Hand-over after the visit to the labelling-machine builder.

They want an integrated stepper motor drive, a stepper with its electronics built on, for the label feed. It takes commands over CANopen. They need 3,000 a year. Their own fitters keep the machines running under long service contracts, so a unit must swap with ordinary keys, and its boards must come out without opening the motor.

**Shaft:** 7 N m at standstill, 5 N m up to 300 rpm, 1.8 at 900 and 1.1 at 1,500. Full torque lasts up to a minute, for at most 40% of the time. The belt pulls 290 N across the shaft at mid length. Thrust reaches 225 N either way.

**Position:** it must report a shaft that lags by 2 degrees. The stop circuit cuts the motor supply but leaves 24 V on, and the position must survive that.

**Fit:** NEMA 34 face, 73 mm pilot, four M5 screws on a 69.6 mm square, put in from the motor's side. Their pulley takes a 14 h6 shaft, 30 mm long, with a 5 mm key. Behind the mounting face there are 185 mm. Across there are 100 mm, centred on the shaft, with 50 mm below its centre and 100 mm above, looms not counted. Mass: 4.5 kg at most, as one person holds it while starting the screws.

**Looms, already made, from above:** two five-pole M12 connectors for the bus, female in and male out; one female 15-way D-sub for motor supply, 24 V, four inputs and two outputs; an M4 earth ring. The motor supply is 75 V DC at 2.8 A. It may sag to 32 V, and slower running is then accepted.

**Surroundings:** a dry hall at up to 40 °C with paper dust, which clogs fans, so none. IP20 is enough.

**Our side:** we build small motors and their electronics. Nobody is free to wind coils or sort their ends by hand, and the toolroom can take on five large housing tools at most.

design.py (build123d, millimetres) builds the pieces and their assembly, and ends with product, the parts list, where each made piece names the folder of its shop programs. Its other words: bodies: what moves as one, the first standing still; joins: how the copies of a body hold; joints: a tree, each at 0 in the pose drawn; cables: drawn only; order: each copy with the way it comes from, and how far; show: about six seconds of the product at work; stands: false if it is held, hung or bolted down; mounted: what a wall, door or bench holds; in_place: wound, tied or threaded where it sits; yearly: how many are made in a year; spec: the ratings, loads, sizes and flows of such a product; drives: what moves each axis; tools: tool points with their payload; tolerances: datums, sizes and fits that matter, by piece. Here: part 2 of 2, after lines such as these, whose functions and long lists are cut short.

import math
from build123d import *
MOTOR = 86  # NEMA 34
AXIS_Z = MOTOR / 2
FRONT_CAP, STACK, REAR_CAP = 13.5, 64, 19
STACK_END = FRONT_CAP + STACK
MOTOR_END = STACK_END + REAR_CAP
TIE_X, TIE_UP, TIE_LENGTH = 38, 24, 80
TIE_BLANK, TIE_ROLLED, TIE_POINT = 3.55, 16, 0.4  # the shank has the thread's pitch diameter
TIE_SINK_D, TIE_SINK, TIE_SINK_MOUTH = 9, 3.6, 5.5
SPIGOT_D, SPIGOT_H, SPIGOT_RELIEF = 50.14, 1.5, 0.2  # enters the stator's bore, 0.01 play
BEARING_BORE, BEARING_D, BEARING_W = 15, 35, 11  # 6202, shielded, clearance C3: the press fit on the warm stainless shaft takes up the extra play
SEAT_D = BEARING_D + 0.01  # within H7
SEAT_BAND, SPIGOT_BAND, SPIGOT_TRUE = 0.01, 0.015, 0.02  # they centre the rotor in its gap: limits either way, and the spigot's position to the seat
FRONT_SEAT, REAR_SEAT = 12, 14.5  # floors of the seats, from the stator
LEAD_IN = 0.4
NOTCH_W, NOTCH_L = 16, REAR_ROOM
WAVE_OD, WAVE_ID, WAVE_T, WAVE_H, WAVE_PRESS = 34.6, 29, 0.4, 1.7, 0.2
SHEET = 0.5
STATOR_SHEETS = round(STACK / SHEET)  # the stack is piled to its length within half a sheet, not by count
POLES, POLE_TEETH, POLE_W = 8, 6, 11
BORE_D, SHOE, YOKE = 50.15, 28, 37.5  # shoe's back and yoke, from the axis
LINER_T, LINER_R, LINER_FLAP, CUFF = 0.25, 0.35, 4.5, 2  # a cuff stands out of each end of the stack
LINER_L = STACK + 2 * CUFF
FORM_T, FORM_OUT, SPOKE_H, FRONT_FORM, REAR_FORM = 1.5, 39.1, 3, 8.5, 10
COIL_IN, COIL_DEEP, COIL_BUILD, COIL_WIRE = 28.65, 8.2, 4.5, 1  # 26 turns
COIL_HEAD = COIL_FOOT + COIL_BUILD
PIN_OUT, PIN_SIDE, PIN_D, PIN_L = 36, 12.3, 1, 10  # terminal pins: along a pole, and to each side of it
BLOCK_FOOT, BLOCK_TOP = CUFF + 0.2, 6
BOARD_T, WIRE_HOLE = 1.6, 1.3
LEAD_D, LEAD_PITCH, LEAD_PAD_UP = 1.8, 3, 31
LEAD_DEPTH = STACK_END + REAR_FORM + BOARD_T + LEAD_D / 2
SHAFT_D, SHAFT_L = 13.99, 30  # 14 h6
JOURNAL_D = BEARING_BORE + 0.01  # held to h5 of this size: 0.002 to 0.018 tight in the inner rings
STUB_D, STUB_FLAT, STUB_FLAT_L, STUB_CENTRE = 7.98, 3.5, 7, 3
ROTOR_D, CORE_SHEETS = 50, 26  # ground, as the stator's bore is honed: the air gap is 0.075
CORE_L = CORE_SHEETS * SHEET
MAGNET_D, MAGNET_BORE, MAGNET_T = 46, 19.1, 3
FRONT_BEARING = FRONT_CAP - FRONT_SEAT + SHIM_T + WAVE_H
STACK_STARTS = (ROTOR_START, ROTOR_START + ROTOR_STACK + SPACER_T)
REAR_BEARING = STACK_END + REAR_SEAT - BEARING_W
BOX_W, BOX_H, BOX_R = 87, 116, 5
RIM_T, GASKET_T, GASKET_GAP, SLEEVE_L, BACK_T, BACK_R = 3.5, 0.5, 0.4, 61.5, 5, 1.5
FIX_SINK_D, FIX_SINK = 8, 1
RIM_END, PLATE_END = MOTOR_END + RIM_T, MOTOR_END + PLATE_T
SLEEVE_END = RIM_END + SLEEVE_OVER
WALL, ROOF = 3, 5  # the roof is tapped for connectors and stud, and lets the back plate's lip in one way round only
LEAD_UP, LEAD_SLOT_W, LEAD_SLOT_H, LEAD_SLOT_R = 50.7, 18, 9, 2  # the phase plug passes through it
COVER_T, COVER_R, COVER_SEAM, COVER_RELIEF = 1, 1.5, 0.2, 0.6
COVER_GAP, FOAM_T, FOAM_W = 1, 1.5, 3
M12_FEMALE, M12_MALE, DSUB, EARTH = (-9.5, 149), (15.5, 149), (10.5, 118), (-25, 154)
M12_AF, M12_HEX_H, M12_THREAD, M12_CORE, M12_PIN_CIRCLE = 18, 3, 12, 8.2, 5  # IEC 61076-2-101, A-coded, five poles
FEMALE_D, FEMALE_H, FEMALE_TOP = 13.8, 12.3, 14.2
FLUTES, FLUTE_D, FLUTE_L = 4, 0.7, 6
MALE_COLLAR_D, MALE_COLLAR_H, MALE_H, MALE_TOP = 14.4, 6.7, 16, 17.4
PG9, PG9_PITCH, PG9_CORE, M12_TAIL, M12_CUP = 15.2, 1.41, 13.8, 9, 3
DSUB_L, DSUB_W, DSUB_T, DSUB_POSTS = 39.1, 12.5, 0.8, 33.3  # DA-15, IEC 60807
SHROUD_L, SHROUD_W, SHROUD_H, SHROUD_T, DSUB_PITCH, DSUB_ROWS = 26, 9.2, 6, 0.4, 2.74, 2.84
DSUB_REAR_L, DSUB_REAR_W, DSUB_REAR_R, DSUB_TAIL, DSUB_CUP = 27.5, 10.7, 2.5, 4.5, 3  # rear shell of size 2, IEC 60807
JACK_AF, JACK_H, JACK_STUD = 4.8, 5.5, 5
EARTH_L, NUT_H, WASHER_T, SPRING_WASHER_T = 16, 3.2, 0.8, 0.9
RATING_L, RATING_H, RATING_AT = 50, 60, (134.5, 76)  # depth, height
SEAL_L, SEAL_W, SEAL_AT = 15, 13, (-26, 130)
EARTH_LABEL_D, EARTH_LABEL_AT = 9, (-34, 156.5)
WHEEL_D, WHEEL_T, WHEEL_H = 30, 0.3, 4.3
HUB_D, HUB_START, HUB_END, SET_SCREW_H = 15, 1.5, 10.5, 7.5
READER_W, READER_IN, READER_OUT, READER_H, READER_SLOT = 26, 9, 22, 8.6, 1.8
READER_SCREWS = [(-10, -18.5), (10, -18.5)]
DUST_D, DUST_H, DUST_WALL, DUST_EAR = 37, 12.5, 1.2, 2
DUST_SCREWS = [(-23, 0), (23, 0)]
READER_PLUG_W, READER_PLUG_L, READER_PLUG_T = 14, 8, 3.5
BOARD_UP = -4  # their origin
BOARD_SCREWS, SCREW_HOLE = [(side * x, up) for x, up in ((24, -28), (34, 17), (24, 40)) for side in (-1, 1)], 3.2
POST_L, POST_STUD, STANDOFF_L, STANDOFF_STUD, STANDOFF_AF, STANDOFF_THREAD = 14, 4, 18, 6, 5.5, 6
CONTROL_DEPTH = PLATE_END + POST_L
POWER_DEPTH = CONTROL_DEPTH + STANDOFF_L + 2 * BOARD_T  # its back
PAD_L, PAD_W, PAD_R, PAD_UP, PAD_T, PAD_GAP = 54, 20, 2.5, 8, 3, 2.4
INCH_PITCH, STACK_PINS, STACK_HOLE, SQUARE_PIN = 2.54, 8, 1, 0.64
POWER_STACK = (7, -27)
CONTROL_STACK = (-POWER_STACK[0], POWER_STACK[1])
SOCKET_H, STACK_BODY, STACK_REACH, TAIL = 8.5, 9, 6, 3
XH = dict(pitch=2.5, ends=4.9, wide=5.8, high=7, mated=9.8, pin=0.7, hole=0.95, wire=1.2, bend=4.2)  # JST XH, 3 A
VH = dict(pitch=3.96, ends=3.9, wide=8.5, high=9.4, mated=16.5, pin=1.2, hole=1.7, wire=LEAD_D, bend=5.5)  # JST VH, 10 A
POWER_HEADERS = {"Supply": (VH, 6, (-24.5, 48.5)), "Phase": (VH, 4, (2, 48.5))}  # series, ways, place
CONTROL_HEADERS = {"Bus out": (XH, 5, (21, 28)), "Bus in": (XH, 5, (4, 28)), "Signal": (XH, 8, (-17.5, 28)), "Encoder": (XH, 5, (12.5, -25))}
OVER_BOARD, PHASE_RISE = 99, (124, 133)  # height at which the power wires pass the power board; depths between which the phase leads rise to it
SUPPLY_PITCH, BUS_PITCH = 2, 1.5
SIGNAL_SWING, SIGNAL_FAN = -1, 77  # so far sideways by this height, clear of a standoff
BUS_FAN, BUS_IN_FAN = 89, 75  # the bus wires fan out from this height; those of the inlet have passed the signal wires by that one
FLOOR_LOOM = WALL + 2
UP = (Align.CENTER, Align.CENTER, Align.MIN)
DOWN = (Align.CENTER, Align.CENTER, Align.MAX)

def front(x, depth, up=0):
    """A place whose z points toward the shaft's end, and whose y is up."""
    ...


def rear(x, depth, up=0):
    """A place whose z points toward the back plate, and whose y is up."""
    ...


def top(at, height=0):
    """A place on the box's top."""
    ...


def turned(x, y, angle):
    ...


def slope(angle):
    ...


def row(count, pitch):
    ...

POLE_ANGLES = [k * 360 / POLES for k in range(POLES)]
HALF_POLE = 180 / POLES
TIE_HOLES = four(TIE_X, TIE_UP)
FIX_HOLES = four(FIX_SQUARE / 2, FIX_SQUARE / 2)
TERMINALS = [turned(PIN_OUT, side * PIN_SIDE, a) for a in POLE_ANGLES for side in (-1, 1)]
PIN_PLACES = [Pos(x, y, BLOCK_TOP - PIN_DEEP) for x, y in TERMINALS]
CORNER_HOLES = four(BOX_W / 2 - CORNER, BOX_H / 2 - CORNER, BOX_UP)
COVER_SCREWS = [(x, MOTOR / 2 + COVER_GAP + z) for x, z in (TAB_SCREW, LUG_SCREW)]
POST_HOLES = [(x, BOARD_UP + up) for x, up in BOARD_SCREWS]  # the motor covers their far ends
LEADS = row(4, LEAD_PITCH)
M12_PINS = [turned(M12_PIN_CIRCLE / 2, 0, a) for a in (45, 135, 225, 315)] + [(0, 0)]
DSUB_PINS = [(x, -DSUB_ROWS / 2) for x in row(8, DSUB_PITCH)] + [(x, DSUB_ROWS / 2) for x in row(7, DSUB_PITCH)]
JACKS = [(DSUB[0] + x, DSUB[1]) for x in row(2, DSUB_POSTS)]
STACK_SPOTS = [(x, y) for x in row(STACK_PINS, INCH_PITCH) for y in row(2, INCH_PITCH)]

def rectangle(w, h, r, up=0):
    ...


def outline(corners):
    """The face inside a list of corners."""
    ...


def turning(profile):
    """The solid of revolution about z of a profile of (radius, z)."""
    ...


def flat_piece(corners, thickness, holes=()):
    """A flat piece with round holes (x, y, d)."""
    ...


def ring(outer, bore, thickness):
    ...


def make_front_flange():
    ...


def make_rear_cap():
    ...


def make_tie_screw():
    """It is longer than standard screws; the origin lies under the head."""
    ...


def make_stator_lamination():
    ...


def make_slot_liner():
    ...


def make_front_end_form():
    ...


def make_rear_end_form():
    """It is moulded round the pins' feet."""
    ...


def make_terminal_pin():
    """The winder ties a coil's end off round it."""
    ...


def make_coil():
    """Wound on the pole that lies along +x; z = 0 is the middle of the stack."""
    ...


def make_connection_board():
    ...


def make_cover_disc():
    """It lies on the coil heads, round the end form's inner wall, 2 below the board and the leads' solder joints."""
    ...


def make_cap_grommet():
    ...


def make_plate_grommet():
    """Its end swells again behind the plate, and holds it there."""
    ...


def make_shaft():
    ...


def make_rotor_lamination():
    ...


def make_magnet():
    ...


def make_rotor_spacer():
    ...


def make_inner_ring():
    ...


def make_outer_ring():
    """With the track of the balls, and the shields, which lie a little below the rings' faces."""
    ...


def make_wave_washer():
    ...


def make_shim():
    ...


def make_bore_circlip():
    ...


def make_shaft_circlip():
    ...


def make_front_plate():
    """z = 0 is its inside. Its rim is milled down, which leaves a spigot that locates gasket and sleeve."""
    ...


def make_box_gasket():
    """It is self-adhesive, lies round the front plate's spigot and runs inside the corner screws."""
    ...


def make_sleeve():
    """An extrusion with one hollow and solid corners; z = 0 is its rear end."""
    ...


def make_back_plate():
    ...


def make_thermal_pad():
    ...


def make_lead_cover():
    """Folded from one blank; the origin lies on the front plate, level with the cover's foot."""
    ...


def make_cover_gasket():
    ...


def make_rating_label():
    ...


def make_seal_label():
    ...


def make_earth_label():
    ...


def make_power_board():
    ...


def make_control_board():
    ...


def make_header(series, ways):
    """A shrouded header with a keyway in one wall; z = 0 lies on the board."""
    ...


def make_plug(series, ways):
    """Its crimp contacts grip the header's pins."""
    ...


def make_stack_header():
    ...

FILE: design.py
def make_stack_socket():
    with BuildPart() as socket:
        Box(STACK_PINS * INCH_PITCH, 2 * INCH_PITCH, SOCKET_H, align=UP)
        with Locations(*STACK_SPOTS):
            Box(SQUARE_PIN, 0.3, TAIL, align=DOWN)
            with Locations((0, 0, SOCKET_H)):
                Box(SQUARE_PIN, SQUARE_PIN, STACK_REACH + 0.5, align=DOWN, mode=Mode.SUBTRACT)
    return socket.part


def make_standoff(across, length, stud):
    """A hexagon spacer with an M3 stud below z = 0 and an M3 thread above."""
    with BuildPart() as standoff:
        add(hexagon(across, length))
        Cylinder(1.5, stud, align=DOWN)
        chamfer(standoff.edges().group_by(Axis.Z)[0], 0.3)
        with Locations((0, 0, length)):
            Cylinder(1.5, min(length - 1, STANDOFF_THREAD), align=DOWN, mode=Mode.SUBTRACT)
    return standoff.part


# ======== Encoder: z = 0 lies on the front plate's inside

def make_code_wheel():
    with BuildPart() as wheel:
        with Locations((0, 0, HUB_START)):
            add(ring(HUB_D, 8, HUB_END - HUB_START))
        with Locations((0, 0, WHEEL_H - WHEEL_T / 2)):
            add(ring(WHEEL_D, 8, WHEEL_T))
        with Locations(Location((0, 0, SET_SCREW_H), (-90, 0, 0))):  # M3
            Cylinder(1.5, HUB_D, align=UP, mode=Mode.SUBTRACT)
    return wheel.part


def make_encoder_reader():
    """The wheel's rim runs in its slot, between lamp and receiver."""
    with BuildPart() as reader:
        with Locations((0, -(READER_IN + READER_OUT) / 2)):
            Box(READER_W, READER_OUT - READER_IN, READER_H, align=UP)
        fillet(reader.edges().filter_by(Axis.Z), 1)
        with Locations((0, 0, WHEEL_H)):
            Cylinder(WHEEL_D / 2 + 1, READER_SLOT, mode=Mode.SUBTRACT)
        with Locations(*READER_SCREWS):
            Cylinder(1.35, READER_H, align=UP, mode=Mode.SUBTRACT)
        with Locations(*[Location((x, -READER_OUT, WHEEL_H), (90, 0, 0)) for x in row(5, INCH_PITCH)]):
            Cylinder(XH["pin"] / 2, 5, align=UP)
    return reader.part


def make_reader_plug():
    """z runs along the wires, away from the reader."""
    with BuildPart() as plug:
        Box(READER_PLUG_W, READER_PLUG_T, READER_PLUG_L, align=UP)
        with Locations((INCH_PITCH, READER_PLUG_T / 2)):  # key
            Box(1.5, 2, READER_PLUG_L, align=UP)
        with Locations(*[(x, 0) for x in row(5, INCH_PITCH)]):
            Cylinder(XH["pin"] / 2 - 0.01, 5.5, align=UP, mode=Mode.SUBTRACT)
            with Locations((0, 0, READER_PLUG_L)):
                Cylinder(XH["wire"] / 2 + 0.1, 2, align=DOWN, mode=Mode.SUBTRACT)
    return plug.part


def make_dust_cap():
    with BuildPart() as cap:
        with BuildSketch():
            SlotCenterToCenter(2 * DUST_SCREWS[1][0], 7)
            with Locations(*DUST_SCREWS):
                Circle(1.35, mode=Mode.SUBTRACT)
        extrude(amount=DUST_EAR)
        for wall, mode in ((0, Mode.ADD), (DUST_WALL, Mode.SUBTRACT)):
            with BuildSketch():
                Circle(DUST_D / 2 - wall)
                RectangleRounded(READER_W + 4 - 2 * wall, READER_OUT + 2 - wall, 2 - wall, align=(Align.CENTER, Align.MAX))
            extrude(amount=DUST_H - wall, mode=mode)
        with Locations((0, -READER_OUT - 1)):  # window for the plug and its key
            Box(READER_PLUG_W + 0.4, 3, WHEEL_H + READER_PLUG_T / 2 + 0.2, align=UP, mode=Mode.SUBTRACT)
        with Locations((INCH_PITCH, -READER_OUT - 1)):
            Box(2, 3, WHEEL_H + READER_PLUG_T / 2 + 1.2, align=UP, mode=Mode.SUBTRACT)
    return cap.part


# ======== Panel connectors: z = 0 lies on the box's top

def hexagon(across, height):
    """A hexagon with turned edges, standing on z = 0."""
    r, edge = across / 2, min(0.06 * across, 0.15 * height)
    with BuildPart() as prism:
        with BuildSketch():
            RegularPolygon(r, 6, major_radius=False)
        extrude(amount=height)
        add(turning([(0, 0), (0.98 * r, 0), (1.17 * r, edge), (1.17 * r, height - edge), (0.98 * r, height), (0, height)]), mode=Mode.INTERSECT)
    return prism.part


def m12_shell(nose, bore):
    with BuildPart() as shell:
        add(hexagon(M12_AF, M12_HEX_H))
        add(turning([(0, -M12_TAIL), (PG9 / 2 - 0.6, -M12_TAIL), (PG9 / 2, 0.6 - M12_TAIL), (PG9 / 2, M12_HEX_H - 1), *nose, (0, nose[-1][1])]))
        Cylinder(bore / 2, 2 * MALE_TOP, mode=Mode.SUBTRACT)
    return shell.part


def make_socket_shell():
    r = FEMALE_D / 2
    with BuildPart() as shell:
        add(m12_shell([(r + 0.3, M12_HEX_H - 1), (r + 0.3, 4.5), (r - 0.3, 4.8), (r - 0.3, 5.2), (r, 5.5), (r, FEMALE_H - 0.4), (r - 0.4, FEMALE_H)], M12_THREAD))
        with Locations((0, 0, FEMALE_H)), PolarLocations(r, FLUTES, 45):
            Cylinder(FLUTE_D / 2, FLUTE_L, align=DOWN, mode=Mode.SUBTRACT)
    return shell.part


def make_socket_insert():
    with BuildPart() as insert:
        add(turning([(0, -M12_TAIL), (M12_THREAD / 2, -M12_TAIL), (M12_THREAD / 2, M12_HEX_H), (M12_CORE / 2, M12_HEX_H), (M12_CORE / 2, FEMALE_TOP - 0.3), (M12_CORE / 2 - 0.3, FEMALE_TOP), (0, FEMALE_TOP)]))
        with Locations((0, M12_CORE / 2, M12_HEX_H)):  # keyway of coding A
            Box(1.4, 2, FEMALE_TOP, align=UP, mode=Mode.SUBTRACT)
        with Locations(*M12_PINS):
            Cylinder(0.5, 2 * FEMALE_TOP, mode=Mode.SUBTRACT)
            with Locations((0, 0, FEMALE_TOP)):  # lead-in
                Cone(0.5, 0.5 + LEAD_IN, LEAD_IN, align=DOWN, mode=Mode.SUBTRACT)
    return insert.part


def make_inlet_shell():
    r, collar = M12_THREAD / 2, MALE_COLLAR_D / 2
    return m12_shell([(collar, M12_HEX_H - 1), (collar, MALE_COLLAR_H - 0.4), (collar - 0.4, MALE_COLLAR_H), (r - 0.6, MALE_COLLAR_H), (r - 0.6, MALE_COLLAR_H + 0.6),
                      (r, MALE_COLLAR_H + 1.2), (r, MALE_H - 0.5), (r - 0.5, MALE_H)], M12_CORE + 1.6)


def make_inlet_insert():
    r, rim = M12_CORE / 2, M12_THREAD / 2 - 0.4
    with BuildPart() as insert:
        add(turning([(0, -M12_TAIL), (r + 0.8, -M12_TAIL), (r + 0.8, MALE_H), (rim, MALE_H), (rim, MALE_TOP), (r + 0.1, MALE_TOP), (r + 0.1, MALE_COLLAR_H), (0, MALE_COLLAR_H)]))
        with Locations((0, r - 0.1, MALE_COLLAR_H)):  # key of coding A
            Box(1.2, 1.2, MALE_H - MALE_COLLAR_H, align=UP)
        with Locations(*M12_PINS):
            Cylinder(0.5, 2 * MALE_TOP, mode=Mode.SUBTRACT)
    return insert.part


def make_contacts(spots, tail, cup, tip):
    """Pins of 1 mm, with solder cups below the insert."""
    with BuildPart() as contacts:
        with Locations(*[(x, y, -tail) for x, y in spots]):
            Cylinder(0.5, tail + tip, align=UP)
            Cylinder(0.9, cup, align=DOWN)
    return contacts.part


def d_shape(inset):
    wide, half = SHROUD_L / 2 + 0.5 - inset, SHROUD_W / 2 - inset
    narrow = wide - 2 * half * slope(10)
    return outline([(x, y, 2.8 - inset) for x, y in ((wide, -half), (narrow, half), (-narrow, half), (-wide, -half))])


def make_dsub_shell():
    with BuildPart() as shell:
        add(flat_piece(rectangle(DSUB_L, DSUB_W, 1), DSUB_T, [(x, 0, 3.1) for x in row(2, DSUB_POSTS)]))
        extrude(d_shape(0), amount=DSUB_T + SHROUD_H)
        extrude(outline(rectangle(DSUB_REAR_L, DSUB_REAR_W, DSUB_REAR_R)), amount=-DSUB_TAIL)
        extrude(d_shape(SHROUD_T), amount=2 * SHROUD_H, both=True, mode=Mode.SUBTRACT)
        with Locations(*[(x, side * (SHROUD_W / 2 + 2.75), DSUB_T + SHROUD_H / 2) for x in row(5, 3.8) for side in (-1, 1)]):  # earthing dimples
            Sphere(3, mode=Mode.SUBTRACT)
    return shell.part


def make_dsub_insert():
    with BuildPart() as insert:
        with BuildSketch(Plane.XY.offset(-DSUB_TAIL)):
            add(d_shape(SHROUD_T))
            with Locations(*DSUB_PINS):
                Circle(0.5, mode=Mode.SUBTRACT)
        extrude(amount=DSUB_TAIL + DSUB_T)
    return insert.part


# ======== Standard fasteners: the origin lies under the head

def shank(d, length):
    return turning([(0, 0), (0, -length), (0.38 * d, -length), (d / 2, 0.12 * d - length), (d / 2, 0)])


def hex_socket(across, height, depth):
    with BuildPart() as socket:
        with BuildSketch(Plane.XY.offset(height)):
            RegularPolygon(across / 2, 6, major_radius=False)
        extrude(amount=-depth)
    return socket.part


def make_pan_screw(d, length):
    """ISO 7045."""
    head, high = {2.5: (5, 2.1), 3: (5.6, 2.4)}[d]
    with BuildPart() as screw:
        Cylinder(head / 2, high, align=UP)
        fillet(screw.edges().group_by(Axis.Z)[-1], 0.55 * high)
        add(shank(d, length))
        for turn in (0, 90):  # cross recess
            with BuildSketch(Plane.XZ.rotated((0, 0, turn))):
                Polygon((-0.55 * d, high), (-0.15 * d, 0.3 * high), (0.15 * d, 0.3 * high), (0.55 * d, high), align=None)
            extrude(amount=0.11 * d, both=True, mode=Mode.SUBTRACT)
    return screw.part


def make_socket_screw(length):
    """ISO 4762, M4."""
    with BuildPart() as screw:
        Cylinder(3.5, 4, align=UP)
        chamfer(screw.edges().group_by(Axis.Z)[-1], 0.4)
        add(shank(4, length))
        add(hex_socket(3, 4, 2.2), mode=Mode.SUBTRACT)
    return screw.part


def make_hexagon_screw(length):
    """ISO 4017, M4."""
    with BuildPart() as screw:
        add(hexagon(7, 2.8))
        add(shank(4, length))
    return screw.part


def make_countersunk_screw(length):
    """ISO 10642, M4; the origin lies on the head's top."""
    with BuildPart() as screw:
        Cone(2, 4.48, 2.48, align=DOWN)
        add(shank(4, length))
        add(hex_socket(2.5, 0, 1.8), mode=Mode.SUBTRACT)
    return screw.part


def make_set_screw(d, length):
    """ISO 4026; the origin lies on its top."""
    with BuildPart() as screw:
        add(shank(d, length))
        chamfer(screw.edges().group_by(Axis.Z)[-1], 0.1 * d)
        add(hex_socket(d / 2, 0, d / 2), mode=Mode.SUBTRACT)
    return screw.part


def make_nut():
    """ISO 4032, M4."""
    with BuildPart() as nut:
        add(hexagon(7, NUT_H))
        Hole(2)
    return nut.part


def make_washer():
    """ISO 7089, M4."""
    return ring(9, 4.3, WASHER_T)


def make_spring_washer():
    """DIN 127 B, M4, pressed flat."""
    with BuildPart() as washer:
        add(ring(7.6, 4.6, SPRING_WASHER_T))
        with Locations(Location((3.8, 0, SPRING_WASHER_T / 2), (30, 0, 0))):  # split
            Box(3.8, 0.3, 4 * SPRING_WASHER_T, mode=Mode.SUBTRACT)
    return washer.part


# ======== Where the copies lie

def core_places(start, turned_over):
    return [front(0, start + (k + 1) * SHEET) if turned_over else rear(0, start + k * SHEET) for k in range(CORE_SHEETS)]


# The outer cores are north poles; the inner ones are south poles, and are turned over.
CORES = [core_places(STACK_STARTS[0], False), core_places(STACK_STARTS[0] + CORE_L + MAGNET_T, True),
         core_places(STACK_STARTS[1], True), core_places(STACK_STARTS[1] + CORE_L + MAGNET_T, False)]
FORM_PLACE = rear(0, STACK_END)
RING_PLACE = FORM_PLACE * Pos(0, 0, REAR_FORM)
ENCODER_PLACE = rear(0, PLATE_END)
READER_PLUG_PLACE = ENCODER_PLACE * Location((0, -READER_OUT, WHEEL_H), (90, 0, 0))
CONTROL_PLACE, POWER_PLACE = rear(0, CONTROL_DEPTH, BOARD_UP), front(0, POWER_DEPTH, BOARD_UP)
HEADER_PLACES = ({name: POWER_PLACE * Location(at, (0, 180, 0)) for name, (_, _, at) in POWER_HEADERS.items()}
                 | {name: CONTROL_PLACE * Pos(*at, BOARD_T) for name, (_, _, at) in CONTROL_HEADERS.items()})
HEADERS = POWER_HEADERS | CONTROL_HEADERS

if __name__ == "__main__":
    stator_lamination, rotor_lamination, liner, coil = make_stator_lamination(), make_rotor_lamination(), make_slot_liner(), make_coil()
    magnet, inner_ring, outer_ring, terminal_pin = make_magnet(), make_inner_ring(), make_outer_ring(), make_terminal_pin()
    tie_screw, board_screw, reader_screw, cap_screw = make_tie_screw(), make_pan_screw(3, 6), make_pan_screw(2.5, 12), make_pan_screw(2.5, 5)
    motor_screw, cover_screw, hexagon_screw, back_screw = make_socket_screw(10), make_socket_screw(5), make_hexagon_screw(16), make_countersunk_screw(16)
    nut, washer, jack_post = make_nut(), make_washer(), make_standoff(JACK_AF, JACK_H, JACK_STUD)
    board_post, standoff = make_standoff(STANDOFF_AF, POST_L, POST_STUD), make_standoff(STANDOFF_AF, STANDOFF_L, STANDOFF_STUD)
    small_header, small_plug = make_header(XH, 5), make_plug(XH, 5)
    assembly = Compound(children=[
        rear(0, FRONT_CAP) * make_front_flange(),  # Front flange-1
        front(0, STACK_END) * make_rear_cap(),  # Rear cap-1
        *[front(x, TIE_SINK, up) * tie_screw for x, up in TIE_HOLES],  # Tie screw
        *[rear(0, FRONT_CAP + k * SHEET) * stator_lamination for k in range(STATOR_SHEETS)],  # Stator lamination
        *[rear(0, FRONT_CAP - CUFF) * Rot(0, 0, a + HALF_POLE) * liner for a in POLE_ANGLES],  # Slot liner
        front(0, FRONT_CAP) * make_front_end_form(),  # Front end form-1
        FORM_PLACE * make_rear_end_form(),  # Rear end form-1
        *[FORM_PLACE * place * terminal_pin for place in PIN_PLACES],  # Terminal pin
        *[rear(0, FRONT_CAP + STACK / 2) * Rot(0, 0, a) * coil for a in POLE_ANGLES],  # Coil
        RING_PLACE * make_connection_board(),  # Connection board-1
        FORM_PLACE * Pos(0, 0, COIL_HEAD) * make_cover_disc(),  # Cover disc-1
        Location((0, STACK_END + NOTCH_L / 2, MOTOR)) * make_cap_grommet(),  # Cap grommet-1
        rear(0, 0) * make_shaft(),  # Shaft-1
        *[place * rotor_lamination for core in CORES for place in core],  # Rotor lamination
        *[rear(0, start + CORE_L) * magnet for start in STACK_STARTS],  # Magnet
        front(0, STACK_STARTS[1]) * make_rotor_spacer(),  # Rotor spacer-1
        *[rear(0, depth) * inner_ring for depth in (FRONT_BEARING, REAR_BEARING)],  # Bearing inner ring
        *[rear(0, depth) * outer_ring for depth in (FRONT_BEARING, REAR_BEARING)],  # Bearing outer ring
        front(0, FRONT_BEARING + WAVE_PRESS) * make_wave_washer(),  # Wave washer-1
        rear(0, FRONT_CAP - FRONT_SEAT) * make_shim(),  # Shim-1
        front(0, REAR_BEARING) * make_bore_circlip(),  # Bore circlip-1
        rear(0, REAR_BEARING + BEARING_W) * make_shaft_circlip(),  # Shaft circlip-1
        front(0, PLATE_END) * make_front_plate(),  # Front plate-1
        *[rear(x, PLATE_END - FIX_SINK, up) * motor_screw for x, up in FIX_HOLES],  # Motor screw
        front(0, MOTOR_END, LEAD_UP) * make_plate_grommet(),  # Plate grommet-1
        Location((0, MOTOR_END, MOTOR)) * make_cover_gasket(),  # Cover gasket-1
        Location((0, MOTOR_END, MOTOR + COVER_GAP)) * make_lead_cover(),  # Lead cover-1
        *[front(x, MOTOR_END - COVER_T, up) * cover_screw for x, up in COVER_SCREWS],  # Cover screw
        ENCODER_PLACE * make_code_wheel(),  # Code wheel-1
        Location((0, PLATE_END + SET_SCREW_H, AXIS_Z + STUB_FLAT + 4)) * make_set_screw(3, 4),  # Set screw-1
        ENCODER_PLACE * make_encoder_reader(),  # Encoder reader-1
        *[ENCODER_PLACE * Pos(x, y, READER_H) * reader_screw for x, y in READER_SCREWS],  # Reader screw
        READER_PLUG_PLACE * make_reader_plug(),  # Reader plug-1
        ENCODER_PLACE * make_dust_cap(),  # Dust cap-1
        *[ENCODER_PLACE * Pos(x, y, DUST_EAR) * cap_screw for x, y in DUST_SCREWS],  # Dust cap screw
        front(0, RIM_END + GASKET_T) * make_box_gasket(),  # Box gasket-1
        front(0, SLEEVE_END) * make_sleeve(),  # Sleeve-1
        *[front(x, MOTOR_END, up) * hexagon_screw for x, up in CORNER_HOLES],  # Plate screw
        top(M12_FEMALE) * make_socket_shell(),  # M12 socket shell-1
        top(M12_FEMALE) * make_socket_insert(),  # M12 socket insert-1
        top(M12_FEMALE) * make_contacts(M12_PINS, M12_TAIL, M12_CUP, M12_HEX_H),  # M12 socket contacts-1
        top(M12_MALE) * make_inlet_shell(),  # M12 inlet shell-1
        top(M12_MALE) * make_inlet_insert(),  # M12 inlet insert-1
        top(M12_MALE) * make_contacts(M12_PINS, M12_TAIL, M12_CUP, MALE_H - 2),  # M12 inlet contacts-1
        top(DSUB) * make_dsub_shell(),  # Dsub shell-1
        top(DSUB) * make_dsub_insert(),  # Dsub insert-1
        top(DSUB) * make_contacts(DSUB_PINS, DSUB_TAIL, DSUB_CUP, SHROUD_H),  # Dsub contacts-1
        *[top(at, DSUB_T) * jack_post for at in JACKS],  # Jack post
        top(EARTH, EARTH_L - ROOF) * make_set_screw(4, EARTH_L),  # Earth stud-1
        *[top(EARTH, height) * washer for height in (0, WASHER_T + NUT_H)],  # Earth washer
        top(EARTH, 2 * WASHER_T + NUT_H) * make_spring_washer(),  # Spring washer-1
        *[top(EARTH, height) * nut for height in (WASHER_T, 2 * WASHER_T + NUT_H + SPRING_WASHER_T)],  # Earth nut
        front(0, SLEEVE_END) * make_back_plate(),  # Back plate-1
        *[rear(x, SLEEVE_END + BACK_T, up) * back_screw for x, up in CORNER_HOLES],  # Back screw
        POWER_PLACE * Pos(0, PAD_UP, -PAD_GAP) * make_thermal_pad(),  # Thermal pad-1
        *[rear(x, PLATE_END, up) * board_post for x, up in POST_HOLES],  # Board post
        CONTROL_PLACE * make_control_board(),  # Control board-1
        *[rear(x, CONTROL_DEPTH + BOARD_T, up) * standoff for x, up in POST_HOLES],  # Standoff
        POWER_PLACE * make_power_board(),  # Power board-1
        *[rear(x, POWER_DEPTH, up) * board_screw for x, up in POST_HOLES],  # Board screw
        POWER_PLACE * Pos(*POWER_STACK, BOARD_T) * make_stack_header(),  # Stack header-1
        CONTROL_PLACE * Pos(*CONTROL_STACK, BOARD_T) * make_stack_socket(),  # Stack socket-1
        HEADER_PLACES["Supply"] * make_header(*HEADERS["Supply"][:2]),  # Supply header-1
        HEADER_PLACES["Supply"] * make_plug(*HEADERS["Supply"][:2]),  # Supply plug-1
        HEADER_PLACES["Phase"] * make_header(*HEADERS["Phase"][:2]),  # Phase header-1
        HEADER_PLACES["Phase"] * make_plug(*HEADERS["Phase"][:2]),  # Phase plug-1
        HEADER_PLACES["Signal"] * make_header(*HEADERS["Signal"][:2]),  # Signal header-1
        HEADER_PLACES["Signal"] * make_plug(*HEADERS["Signal"][:2]),  # Signal plug-1
        *[HEADER_PLACES[name] * small_header for name in ("Bus out", "Bus in", "Encoder")],  # Five-way header
        *[HEADER_PLACES[name] * small_plug for name in ("Bus out", "Bus in", "Encoder")],  # Five-way plug
        Location(Plane((-BOX_W / 2, *RATING_AT), x_dir=(0, -1, 0), z_dir=(-1, 0, 0))) * make_rating_label(),  # Rating label-1
        top(SEAL_AT) * make_seal_label(),  # Seal label-1
        top(EARTH_LABEL_AT) * make_earth_label(),  # Earth label-1
    ])


# ======== The product

def copies(name, count, first=1):
    return [f"{name}-{k}" for k in range(first, first + count)]


def made(folder, material, finish, **more):
    return {"folder": folder, "material": material, "finish": finish, **more}


def bought(name, material, finish, grams, **more):
    return {"bought": name, "material": material, "finish": finish, "grams": grams, **more}


def thread(male, d, pitch, start, end):
    return {"male": male, "d": d, "pitch": pitch, "from": [0, 0, start], "to": [0, 0, end]}


def put(names, way, travel):
    return {"put": [names] if isinstance(names, str) else names, "from": way, "travel": travel}


def pile(name, sheets):
    """A stack of laminations, built aside."""
    return {"group": name, "steps": [{"put": sheets[:1]}, *[put(sheet, BACK, 2) for sheet in sheets[1:]]]}


FORWARD, BACK, ABOVE, BELOW, LEFT = [0, -1, 0], [0, 1, 0], [0, 0, 1], [0, 0, -1], [-1, 0, 0]
STATOR = copies("Stator lamination", STATOR_SHEETS)
ROTOR = [copies("Rotor lamination", CORE_SHEETS, 1 + k * CORE_SHEETS) for k in range(len(CORES))]
COILS, LINERS, PINS = copies("Coil", POLES), copies("Slot liner", POLES), copies("Terminal pin", len(TERMINALS))
POSTS, STANDOFFS, BOARD_FIXINGS = [copies(name, len(BOARD_SCREWS)) for name in ("Board post", "Standoff", "Board screw")]
PLUGGED = [("Supply header-1", "Supply plug-1"), ("Phase header-1", "Phase plug-1"), ("Signal header-1", "Signal plug-1"), *zip(copies("Five-way header", 3), copies("Five-way plug", 3))]
LOCKED = {"Rear cap-1": copies("Tie screw", 4) + copies("Motor screw", 4), "Code wheel-1": ["Set screw-1"],
          "Front plate-1": copies("Reader screw", 2) + copies("Dust cap screw", 2) + copies("Cover screw", 2) + POSTS,
          "Sleeve-1": copies("Plate screw", 4) + copies("Back screw", 4) + copies("Jack post", 2) + ["M12 socket shell-1", "M12 inlet shell-1"],
          **{seat: [screw] for seat, screw in zip(POSTS + STANDOFFS, STANDOFFS + BOARD_FIXINGS)}}
M12_SOCKET = "circular connector M12 A, 5 sockets, panel, front mount Pg9, 60 V, 4 A"
M12_INLET = "circular connector M12 A, 5 pins, panel, front mount Pg9, 60 V, 4 A"
DA15 = "D-sub connector DA-15, male, machined contacts with solder cups, 250 V, 5 A"


def wire(series, colour, *corners):
    """A wire that runs straight from corner to corner and bends round each."""
    points = [Vector(corner) for corner in corners]
    ways = [(b - a).normalized() for a, b in zip(points, points[1:])]
    stations = [(points[0], ways[0])]
    for corner, before, after in zip(points[1:], ways, ways[1:]):
        lead = series["bend"] * slope(before.get_angle(after) / 2)
        stations += [(corner - before * lead, before), (corner + after * lead, after)]
    stations.append((points[-1], ways[-1]))
    apart = stations[:1] + [b for a, b in zip(stations, stations[1:]) if (b[0] - a[0]).length > 0.3]
    return {"d": series["wire"], "finish": f"{colour} plastic", "through": [["frame", *[[round(v, 2) for v in vector] for vector in station]] for station in apart]}


def spot(place, x, y, z):
    return tuple((place * Pos(x, y, z)).position)


def plug_ends(name):
    """Where the wires enter a plug, from way 1 on the right."""
    series, ways, _ = HEADERS[name]
    return [spot(HEADER_PLACES[name], x, 0, series["mated"]) for x in row(ways, series["pitch"])]


def coil_ends():
    """From each coil's head over the terminal block to its two pins."""
    ends = [[spot(FORM_PLACE, *turned(PIN_OUT, side * y, angle), BLOCK_TOP + 0.6) for y in (POLE_W / 2 + 2, PIN_SIDE)] for angle in POLE_ANGLES for side in (-1, 1)]
    return [wire({"wire": COIL_WIRE}, "copper", start, stop) | {"finish": "copper"} for start, stop in ends]


def behind(series, end):
    """The depth at which a wire turns into its plug."""
    return end[1] + series["bend"]


def into_plug(series, end):
    """The last corner of a wire, and its end."""
    return [(end[0], behind(series, end), end[2]), end]


def phase_leads():
    """From the connection board through both grommets, over the power board and into their plug on its back."""
    slot, (start, stop) = AXIS_Z + LEAD_UP, PHASE_RISE
    return [wire(VH, colour, spot(RING_PLACE, -x, LEAD_PAD_UP, BOARD_T + LEAD_D / 2), (x, LEAD_DEPTH, slot), (x, start, slot), (end[0], stop, OVER_BOARD),
                 (end[0], behind(VH, end), OVER_BOARD), *into_plug(VH, end))
            for x, end, colour in zip(LEADS, plug_ends("Phase")[::-1], ("orange", "blue", "red", "yellow"))]


DSUB_CUPS = sorted(spot(top(DSUB), x, y, -DSUB_TAIL - DSUB_CUP) for x, y in DSUB_PINS)


def supply_loom():
    """The six left contacts, the rear row first: to the left under the roof, each row at three heights, and back over the power board."""
    levels = [OVER_BOARD + k * SUPPLY_PITCH for k in (2, 1, 0)]
    return [wire(VH, colour, (x, y, z), (x, y, level), (end[0], y, level), (end[0], behind(VH, end), level), *into_plug(VH, end))
            for (x, y, z), level, end, colour in zip(DSUB_CUPS[1:6:2] + DSUB_CUPS[:6:2], 2 * levels, plug_ends("Supply"), ("red", "red", "black", "black", "blue", "brown"))]


def signal_loom():
    """The eight right contacts: down between the boards."""
    return [wire(XH, colour, (x, y, z), (x, y, z - 3), (x + SIGNAL_SWING, behind(XH, end), SIGNAL_FAN), *into_plug(XH, end))
            for (x, y, z), end, colour in zip(DSUB_CUPS[::-1], plug_ends("Signal"), ("white", "brown", "green", "yellow", "grey", "pink", "blue", "violet"))]

def bus_loom(at, name, hand):
    """Pins 1 to 5 of an M12 connector go to ways 1 to 5 (CiA 303-1); a socket's pins run the other way round. Each wire crosses over the power board at its own height."""
    cups = [spot(top(at), hand * x, y, -M12_TAIL - M12_CUP) for x, y in M12_PINS]
    levels = sorted(cups, key=lambda cup: round(cup[1], 1))
    wires = []
    for (x, y, z), side, end, colour in zip(cups, row(5, BUS_PITCH), plug_ends(name), ("grey", "red", "black", "white", "blue")):
        level, lane, depth = z - XH["bend"] - XH["wire"] * levels.index((x, y, z)), at[0] - side, behind(XH, end)
        fan = [(lane, depth, BUS_FAN + side / 2)] + ([(end[0], depth, BUS_IN_FAN)] if name == "Bus in" else [])
        wires.append(wire(XH, colour, (x, y, z), (x, y, level), (lane, depth + 1.5 * XH["bend"], level), (lane, depth, level), *fan, *into_plug(XH, end)))
    return wires


def encoder_loom():
    """Along the floor of the box and under the control board, apart from the phase leads."""
    starts = [spot(READER_PLUG_PLACE, x, 0, READER_PLUG_L) for x in row(5, INCH_PITCH)]
    return [wire(XH, colour, (x, y, z), (x, y, FLOOR_LOOM), (end[0], behind(XH, end), FLOOR_LOOM), *into_plug(XH, end))
            for (x, y, z), end, colour in zip(starts, plug_ends("Encoder"), ("black", "yellow", "white", "red", "green"))]


product = {
    "name": "Integrated stepper motor drive, NEMA 34, CANopen",
    "yearly": 3000,
    "pieces": {
        "Front flange": made("front_flange", "aluminium A380", "aluminium"),
        "Rear cap": made("rear_cap", "aluminium A380", "aluminium"),
        "Tie screw": made("tie_screw", "cold-heading steel C10C", "zinc steel", threads=[thread(True, 4, 0.7, TIE_ROLLED - TIE_LENGTH, -TIE_LENGTH)]),
        "Stator lamination": made("stator_lamination", "electrical steel M400-50A", "#2b2a28 paint", inside="steel"),
        "Slot liner": made("slot_liner", "PET", "#e8e2cf plastic", flexible=True),
        "Front end form": made("front_end_form", "PA6-GF30 V0", "white plastic"),
        "Rear end form": made("rear_end_form", "PA6-GF30 V0", "white plastic"),
        "Connection board": made("connection_board", "FR4", "green plastic"),
        "Cover disc": made("cover_disc", "PET", "#e8e2cf plastic"),
        "Cap grommet": made("cap_grommet", "rubber NBR", "black rubber"),
        "Plate grommet": made("plate_grommet", "rubber NBR", "black rubber"),
        "Shaft": made("shaft", "stainless steel 303", "stainless steel"),
        "Rotor lamination": made("rotor_lamination", "electrical steel M400-50A", "steel"),
        "Rotor spacer": made("rotor_spacer", "aluminium 6061-T6", "aluminium"),
        "Front plate": made("front_plate", "aluminium 6061-T6", "aluminium"),
        "Box gasket": made("box_gasket", "rubber NBR", "black rubber"),
        "Sleeve": made("sleeve", "aluminium 6063-T6", "aluminium"),
        "Back plate": made("back_plate", "aluminium A380", "aluminium"),
        "Thermal pad": made("thermal_pad", "silicone", "#8fb4d9 rubber"),
        "Lead cover": made("lead_cover", "steel DC01", "black paint"),
        "Cover gasket": made("cover_gasket", "foam", "black rubber"),
        "Power board": made("power_board", "FR4", "green plastic"),
        "Control board": made("control_board", "FR4", "green plastic"),
        "Rating label": made("rating_label", "PET", "#dde6ea plastic"),
        "Seal label": made("seal_label", "PET", "#dde6ea plastic"),
        "Earth label": made("earth_label", "PET", "#ecd27a plastic"),
        "Coil": bought("enamelled copper wire 1.0 mm, class B, wound as a motor coil of 26 turns, 0.1 ohm, 7 A peak", "copper", "copper", 31),
        "Magnet": bought(f"ring magnet {MAGNET_D} x {MAGNET_BORE} x {MAGNET_T}, magnetised along, neodymium N35SH", "neodymium", "nickel", 31),
        "Bearing inner ring": {"bought": "BEARING 6202 C3", "material": "steel", "finish": "steel"},
        "Bearing outer ring": {"bought": "BEARING 6202 C3", "material": "steel", "finish": "steel"},
        "Wave washer": bought("wave spring washer for bearing 6202, 34.6 x 29 x 0.4, 60 N", "spring steel", "bright steel", 0.9, flexible=True),
        "Shim": bought("shim ring 28 x 34.8 x 0.3, steel", "spring steel", "bright steel", 0.8),
        "Bore circlip": bought("bore circlip DIN 472 35 x 1.5, groove 37 x 1.6", "spring steel", "blackened steel", 3.3, flexible=True),
        "Shaft circlip": bought("shaft circlip DIN 471 15 x 1, groove 14.3 x 1.1", "spring steel", "blackened steel", 0.7, flexible=True),
        "Terminal pin": bought("terminal pin 1 x 10 for a coil former, 8 A", "copper, tinned", "tin", 0.07),
        "Motor screw": {"bought": "ISO4762 M4x10", "finish": "zinc steel"},
        "Cover screw": {"bought": "ISO4762 M4x5", "finish": "blackened steel"},
        "Plate screw": {"bought": "ISO4017 M4x16", "finish": "nickel"},
        "Back screw": {"bought": "ISO10642 M4x16", "finish": "zinc steel"},
        "Board screw": {"bought": "ISO7045 M3x6", "finish": "zinc steel"},
        "Reader screw": {"bought": "ISO7045 M2.5x12", "finish": "zinc steel"},
        "Dust cap screw": {"bought": "ISO7045 M2.5x5", "finish": "zinc steel"},
        "Set screw": {"bought": "ISO4026 M3x4"},
        "Earth stud": {"bought": "ISO4026 M4x16", "finish": "zinc steel"},
        "Earth nut": {"bought": "ISO4032 M4", "finish": "nickel"},
        "Earth washer": {"bought": "ISO7089 M4", "finish": "nickel"},
        "Spring washer": bought("spring lock washer M4, DIN 127 B, 4.1 x 7.6 x 0.9", "zinc steel", "zinc steel", 0.19),
        "Code wheel": bought("optical code wheel 30 mm, 1024 lines and index, hub for an 8 mm shaft", "aluminium", "aluminium", 4,
                             threads=[{"male": False, "d": 3, "pitch": 0.5, "from": [0, HUB_D / 2, SET_SCREW_H], "to": [0, 4, SET_SCREW_H]}]),
        "Encoder reader": bought("optical encoder module, three channels, 5 V 60 mA", "pbt", "black plastic", 4),
        "Dust cap": bought("dust cap of a 30 mm kit encoder", "pbt", "dark grey plastic", 5),
        "Reader plug": bought("crimp plug, 5 ways, 2.54 mm pitch, keyed, 3 A", "pa66", "black plastic", 0.6),
        "M12 socket shell": bought(M12_SOCKET, "brass, nickel plated", "nickel", 14, threads=[thread(True, PG9, PG9_PITCH, 0, -M12_TAIL), thread(False, M12_THREAD, 1, FEMALE_H, M12_HEX_H)]),
        "M12 socket insert": bought(M12_SOCKET, "pa66", "black plastic", 2),
        "M12 socket contacts": bought(M12_SOCKET, "brass, gold plated", "gold", 0.8),
        "M12 inlet shell": bought(M12_INLET, "brass, nickel plated", "nickel", 17, threads=[thread(True, PG9, PG9_PITCH, 0, -M12_TAIL), thread(True, M12_THREAD, 1, MALE_COLLAR_H + 1.2, MALE_H)]),
        "M12 inlet insert": bought(M12_INLET, "pa66", "black plastic", 1.6),
        "M12 inlet contacts": bought(M12_INLET, "brass, gold plated", "gold", 1),
        "Dsub shell": bought(DA15, "steel, nickel plated", "nickel", 5),
        "Dsub insert": bought(DA15, "pbt", "black plastic", 1.5),
        "Dsub contacts": bought(DA15, "brass, gold plated", "gold", 2),
        "Jack post": bought("D-sub jack post M3 x 5.5 + 5", "brass, nickel plated", "nickel", 0.9, threads=[thread(True, 3, 0.5, 0, -JACK_STUD), thread(False, 3, 0.5, JACK_H, 1)]),
        "Board post": bought("board spacer M3 x 14 with a stud of 4, hexagon 5.5", "brass", "brass", 2.9,
                             threads=[thread(True, 3, 0.5, 0, -POST_STUD), thread(False, 3, 0.5, POST_L, POST_L - STANDOFF_THREAD)]),
        "Standoff": bought("board spacer M3 x 18 with a stud of 6, hexagon 5.5", "brass", "brass", 3.9,
                           threads=[thread(True, 3, 0.5, 0, -STANDOFF_STUD), thread(False, 3, 0.5, STANDOFF_L, STANDOFF_L - STANDOFF_THREAD)]),
        "Stack header": bought("board-to-board header, 16 ways in two rows, 2.54 mm pitch, 9 high, 3 A", "pbt and brass", "black plastic", 2),
        "Stack socket": bought("board-to-board socket, 16 ways in two rows, 2.54 mm pitch, 3 A", "pbt and bronze", "black plastic", 0.8),
        "Supply header": bought("shrouded header JST VH, 6 ways, 250 V, 10 A", "pa66 and brass", "white plastic", 1.9),
        "Supply plug": bought("crimp plug JST VH, 6 ways, 250 V, 10 A", "pa66 and bronze", "white plastic", 2.4),
        "Phase header": bought("shrouded header JST VH, 4 ways, 250 V, 10 A", "pa66 and brass", "white plastic", 1.3),
        "Phase plug": bought("crimp plug JST VH, 4 ways, 250 V, 10 A", "pa66 and bronze", "white plastic", 1.6),
        "Signal header": bought("shrouded header JST XH, 8 ways, 3 A", "pa66 and brass", "white plastic", 0.8),
        "Signal plug": bought("crimp plug JST XH, 8 ways, 3 A", "pa66 and bronze", "white plastic", 0.8),
        "Five-way header": bought("shrouded header JST XH, 5 ways, 3 A", "pa66 and brass", "white plastic", 0.5),
        "Five-way plug": bought("crimp plug JST XH, 5 ways, 3 A", "pa66 and bronze", "white plastic", 0.5),
    },
    "bodies": {
        "frame": ["Front flange-1"],
        "rotor": ["Shaft-1", *sum(ROTOR, []), *copies("Magnet", 2), "Rotor spacer-1", *copies("Bearing inner ring", 2), "Shaft circlip-1", "Code wheel-1", "Set screw-1"],
    },
    "joins": [
        *[[a, b, "glue"] for stack in (STATOR, *ROTOR) for a, b in zip(stack, stack[1:])],
        ["Front end form-1", STATOR[0], "glue"], ["Rear end form-1", STATOR[-1], "glue"],
        *[[coil, other, "glue"] for coil, liner in zip(COILS, LINERS) for other in (liner, "Front end form-1", "Rear end form-1")],
        *[[coil, "Cover disc-1", "glue"] for coil in COILS],
        *[["Rear end form-1", pin, "overmould"] for pin in PINS], *[[pin, "Connection board-1", "solder"] for pin in PINS],
        ["Plate grommet-1", "Front plate-1", "press"],  # the cap grommet needs no join: the stator squeezes it into its notch
        *[[sheet, "Shaft-1", "glue"] for core in ROTOR for sheet in (core[4], core[-1])],
        ["Magnet-1", ROTOR[0][-1], "glue"], ["Magnet-1", ROTOR[1][0], "glue"], ["Magnet-2", ROTOR[2][-1], "glue"], ["Magnet-2", ROTOR[3][0], "glue"],
        ["Rotor spacer-1", ROTOR[1][-1], "glue"], ["Rotor spacer-1", ROTOR[2][0], "glue"],
        *[[inner, "Shaft-1", "press"] for inner in copies("Bearing inner ring", 2)],
        *[[header, "Power board-1", "solder"] for header in ("Supply header-1", "Phase header-1", "Stack header-1")],
        *[[header, "Control board-1", "solder"] for header in ("Signal header-1", *copies("Five-way header", 3), "Stack socket-1")],
        # The plugs hold by their sprung contacts and a friction lock, and come off by hand
        *[[plug, header, "press"] for header, plug in PLUGGED], ["Reader plug-1", "Encoder reader-1", "press"],
        ["Thermal pad-1", "Back plate-1", "glue"],  # it sticks by its own tack, and the board squeezes it by a fifth
        ["Cover gasket-1", "Lead cover-1", "glue"], ["Box gasket-1", "Front plate-1", "glue"],  # both are self-adhesive
        *[[f"{label} label-1", "Sleeve-1", "glue"] for label in ("Rating", "Seal", "Earth")],
        # A stepper shakes: the threads are locked with medium thread glue, which a key undoes. The earth stud stays bare, and its lower nut locks it.
        *[[screw, seat, "glue"] for seat, screws in LOCKED.items() for screw in screws],
    ],
    "joints": [{"name": "shaft", "type": "hinge", "on": "frame", "moves": "rotor", "at": [0, FRONT_CAP + STACK / 2, AXIS_Z], "axis": FORWARD}],
    # Direct drive, 200 full steps a turn, 7 N m holding with 6 A in both phases. With sine currents of 7 A peak it gives 5 N m up to 300 rpm, and with 6 A peak 1.8 at 900
    # and 1.1 at its top speed of 1500. Duty is intermittent: full current for 80 s at a time and half of the time at most, half current at standstill unless the machine
    # commands full holding torque, and less once the front plate is above 80 degrees C.
    "drives": [{"joint": "shaft", "by": ["Coil-1", "Magnet-1"], "rated": 5, "peak": 7, "speed": 9000, "brake": False}],
    "tools": [{"on": "Shaft-1", "at": [0, -SHAFT_L / 2, AXIS_Z], "payload_kg": 29.5}],  # it is the bearings' radial rating, 290 N
    # Rails:
    #   motor rail 32 to 75 V, 2.8 A at most: from the machine's supply, on two D-sub contacts a pole, through the supply plug and an 8 A time-lag fuse.
    #     A resistor of 15 ohm charges its 990 uF before a transistor bridges it; above 82 V a chopper burns the braking energy in 8.2 ohm.
    #   logic rail 24 V, 0.2 A: on two more contacts and a 1 A fuse. It and the motor rail feed the converters through a diode each.
    #   12 V, 0.3 A: step-down converter on the power board, for the gate drivers
    #   5 V, 0.4 A: second converter there, through the stacking header to the control board and the encoder
    #   3.3 V, 0.1 A: a regulator on each board; isolated 5 V, 0.1 A: converter module for the bus side of the CAN transceiver
    # Phases A and B, 7 A peak: one H-bridge each, through the phase plug and four leads of 0.75 mm2 to the connection board, its terminal pins and the coil ends.
    # Encoder: five wires; its three channels go to the microcontroller. Temperature: a sensor at the bridges, and one at a post of the front plate.
    # Bus: five wires from each M12, looped through on the control board; CAN high, CAN low and the bus ground reach the transceiver.
    # Four inputs and two outputs: eight wires from the D-sub to the optocouplers. Earth: from the stud through the box and a post to a pad on the power board.
    # There is no brake, fan or stop button; the machine's stop contactor cuts the motor rail, and the logic rail keeps encoder and bus alive.
    "cables": [*coil_ends(), *phase_leads(), *supply_loom(), *signal_loom(), *bus_loom(M12_FEMALE, "Bus out", -1), *bus_loom(M12_MALE, "Bus in", 1), *encoder_loom()],
    "order": [
        {"put": ["Rear cap-1"]},
        put(["Bearing inner ring-2", "Bearing outer ring-2"], FORWARD, 20), put("Bore circlip-1", FORWARD, 8),
        {"group": "terminals", "steps": [{"put": ["Rear end form-1"]}, put(PINS, BACK, 8)]},
        {"group": "stator", "steps": [
            *pile("stack", STATOR)["steps"],
            put(LINERS, BACK, LINER_L + 2), put("Front end form-1", FORWARD, 5), put("@terminals", BACK, 5),
            {"put": COILS, "in_place": "wound"},
            put("Cover disc-1", BACK, 8), put("Connection board-1", BACK, 6),
            put("Cap grommet-1", ABOVE, 10)]},  # it is threaded on the phase leads
        put("@stator", FORWARD, 20),
        *[pile(f"core {k + 1}", core) for k, core in enumerate(ROTOR)],
        {"group": "rotor", "steps": [
            {"put": ["Shaft-1"]},
            # The cores are piled to their length. The flat clocks them only roughly: while the glue cures, a comb fixture in their tooth gaps holds each within 0.05 degrees.
            put("@core 1", BACK, 100), put("Magnet-1", BACK, 90), put("@core 2", BACK, 85), put("Rotor spacer-1", BACK, 72),
            put("@core 3", BACK, 70), put("Magnet-2", BACK, 57), put("@core 4", BACK, 54),
            # The teeth are ground and cleaned here. The two magnets oppose each other, so the bare rotor is then magnetised in a close pair of opposed coils
            put(["Bearing inner ring-1", "Bearing outer ring-1"], FORWARD, 46)]},
        # The magnetised rotor slides in on a film that lines the bore, which is then drawn out to the front.
        put("@rotor", FORWARD, 110), put("Shaft circlip-1", BACK, 22),  # an anvil backs the rear inner ring while the shaft is pressed in
        {"group": "flange", "steps": [{"put": ["Front flange-1"]}, put("Shim-1", BACK, 15), put("Wave washer-1", BACK, 15)]},
        put("@flange", FORWARD, 48), put(copies("Tie screw", 4), FORWARD, TIE_LENGTH + 5),
        put("Code wheel-1", BACK, 12), put("Set screw-1", ABOVE, 5),
        # The connectors come with their wires soldered on, and are fitted from outside.
        {"group": "sleeve", "steps": [
            {"put": ["Sleeve-1"]},
            put(["M12 socket shell-1", "M12 socket insert-1", "M12 socket contacts-1"], ABOVE, 15),
            put(["M12 inlet shell-1", "M12 inlet insert-1", "M12 inlet contacts-1"], ABOVE, 15),
            put(["Dsub shell-1", "Dsub insert-1", "Dsub contacts-1"], ABOVE, 10), put(copies("Jack post", 2), ABOVE, 8), put("Earth stud-1", ABOVE, 8),
            put("Earth washer-1", ABOVE, 14), put("Earth nut-1", ABOVE, 14), put("Earth washer-2", ABOVE, 10), put("Spring washer-1", ABOVE, 10), put("Earth nut-2", ABOVE, 10)]},
        {"group": "box", "steps": [{"put": ["Front plate-1"]}, put("Box gasket-1", BACK, 5), put("@sleeve", BACK, 5), put(copies("Plate screw", 4), FORWARD, 18)]},
        put("@box", BACK, 20), put(copies("Motor screw", 4), BACK, 75),
        put("Plate grommet-1", FORWARD, 8),
        put("Cover gasket-1", ABOVE, 35), {"put": ["Lead cover-1"], "path": [[0, -4, 0], [0, 0, 35]]}, put(copies("Cover screw", 2), FORWARD, 8),
        # All the rest goes in through the open back, and each plug is pushed straight into a board that is already fixed.
        {"put": ["Encoder reader-1"], "path": [[0, 0, -8], [0, 65, 0]]}, put(copies("Reader screw", 2), BACK, 65),
        {"put": ["Reader plug-1"], "path": [[0, 0, -6], [0, 65, 0]]}, put("Dust cap-1", BACK, 65), put(copies("Dust cap screw", 2), BACK, 65),
        {"group": "controller", "steps": [{"put": ["Control board-1"]}, put(["Signal header-1", *copies("Five-way header", 3), "Stack socket-1"], BACK, 5)]},
        put(POSTS, BACK, 66), put("@controller", BACK, 50), put(STANDOFFS, BACK, 52), put(["Signal plug-1", *copies("Five-way plug", 3)], BACK, 45),
        {"group": "power stage", "steps": [{"put": ["Power board-1"]}, put(["Supply header-1", "Phase header-1"], BACK, 5), put("Stack header-1", FORWARD, 5)]},
        put("@power stage", BACK, 45), put(BOARD_FIXINGS, BACK, 33), put(["Supply plug-1", "Phase plug-1"], BACK, 25),
        {"group": "lid", "steps": [{"put": ["Back plate-1"]}, put("Thermal pad-1", FORWARD, 5)]},
        put("@lid", BACK, 30), put(copies("Back screw", 4), BACK, 18),
        put("Rating label-1", LEFT, 3), put(["Seal label-1", "Earth label-1"], ABOVE, 20),
    ],
    "show": [{"move": {"shaft": 90}, "seconds": 0.8}, {"move": {"shaft": 180}, "seconds": 0.8}, {"move": {"shaft": 900}, "seconds": 2.2, "steady": True}, {"move": {"shaft": 0}, "seconds": 2.2}],
    "tolerances": {
        **{cap: {"features": [{"at": [SEAT_D / 2, 0, -BEARING_W / 2], "size": [-SEAT_BAND, SEAT_BAND]},
                              {"at": [SPIGOT_D / 2, 0, SHEET], "size": [-SPIGOT_BAND, SPIGOT_BAND], "position": SPIGOT_TRUE}]} for cap in ("Front flange", "Rear cap")},
        "Stator lamination": {"features": [{"at": [0, 0, SHEET / 2], "d": BORE_D, "size": "H6"}]},
        "Rotor lamination": {"features": [{"at": [0, 0, SHEET / 2], "d": ROTOR_D, "size": "h6"}]},
        "Shaft": {"features": [{"at": [JOURNAL_D / 2, 0, depth + BEARING_W / 2], "size": "h5"} for depth in (FRONT_BEARING, REAR_BEARING)]},
    },
    "stands": False,
    "mounted": ["Front flange-1"],
    "spec": {
        "size": [BOX_W, SHAFT_L + SLEEVE_END + BACK_T, BOX_H + MALE_TOP],
        "grams": 3750,  # an estimate: 2.9 kg for the motor, the rest for box, boards and encoder
        "volts": 75, "watts": 210,
        "ip": 20,  # the shaft has no seal, and the back plate is a lapped metal joint: the gaskets only keep dust off
        "mates": [["Front flange-1", "NEMA 34"], ["M12 inlet shell-1", "M12x1"], ["M12 socket shell-1", "M12x1"]],
        "loads": [{"on": "Shaft-1", "newtons": 290, "way": BELOW, "at": [0, -SHAFT_L / 2, AXIS_Z]},
                  {"on": "Shaft-1", "newtons": 225, "way": BACK, "at": [0, -SHAFT_L, AXIS_Z]},
                  {"joint": "shaft", "newton_metres": 7}],
    },
}
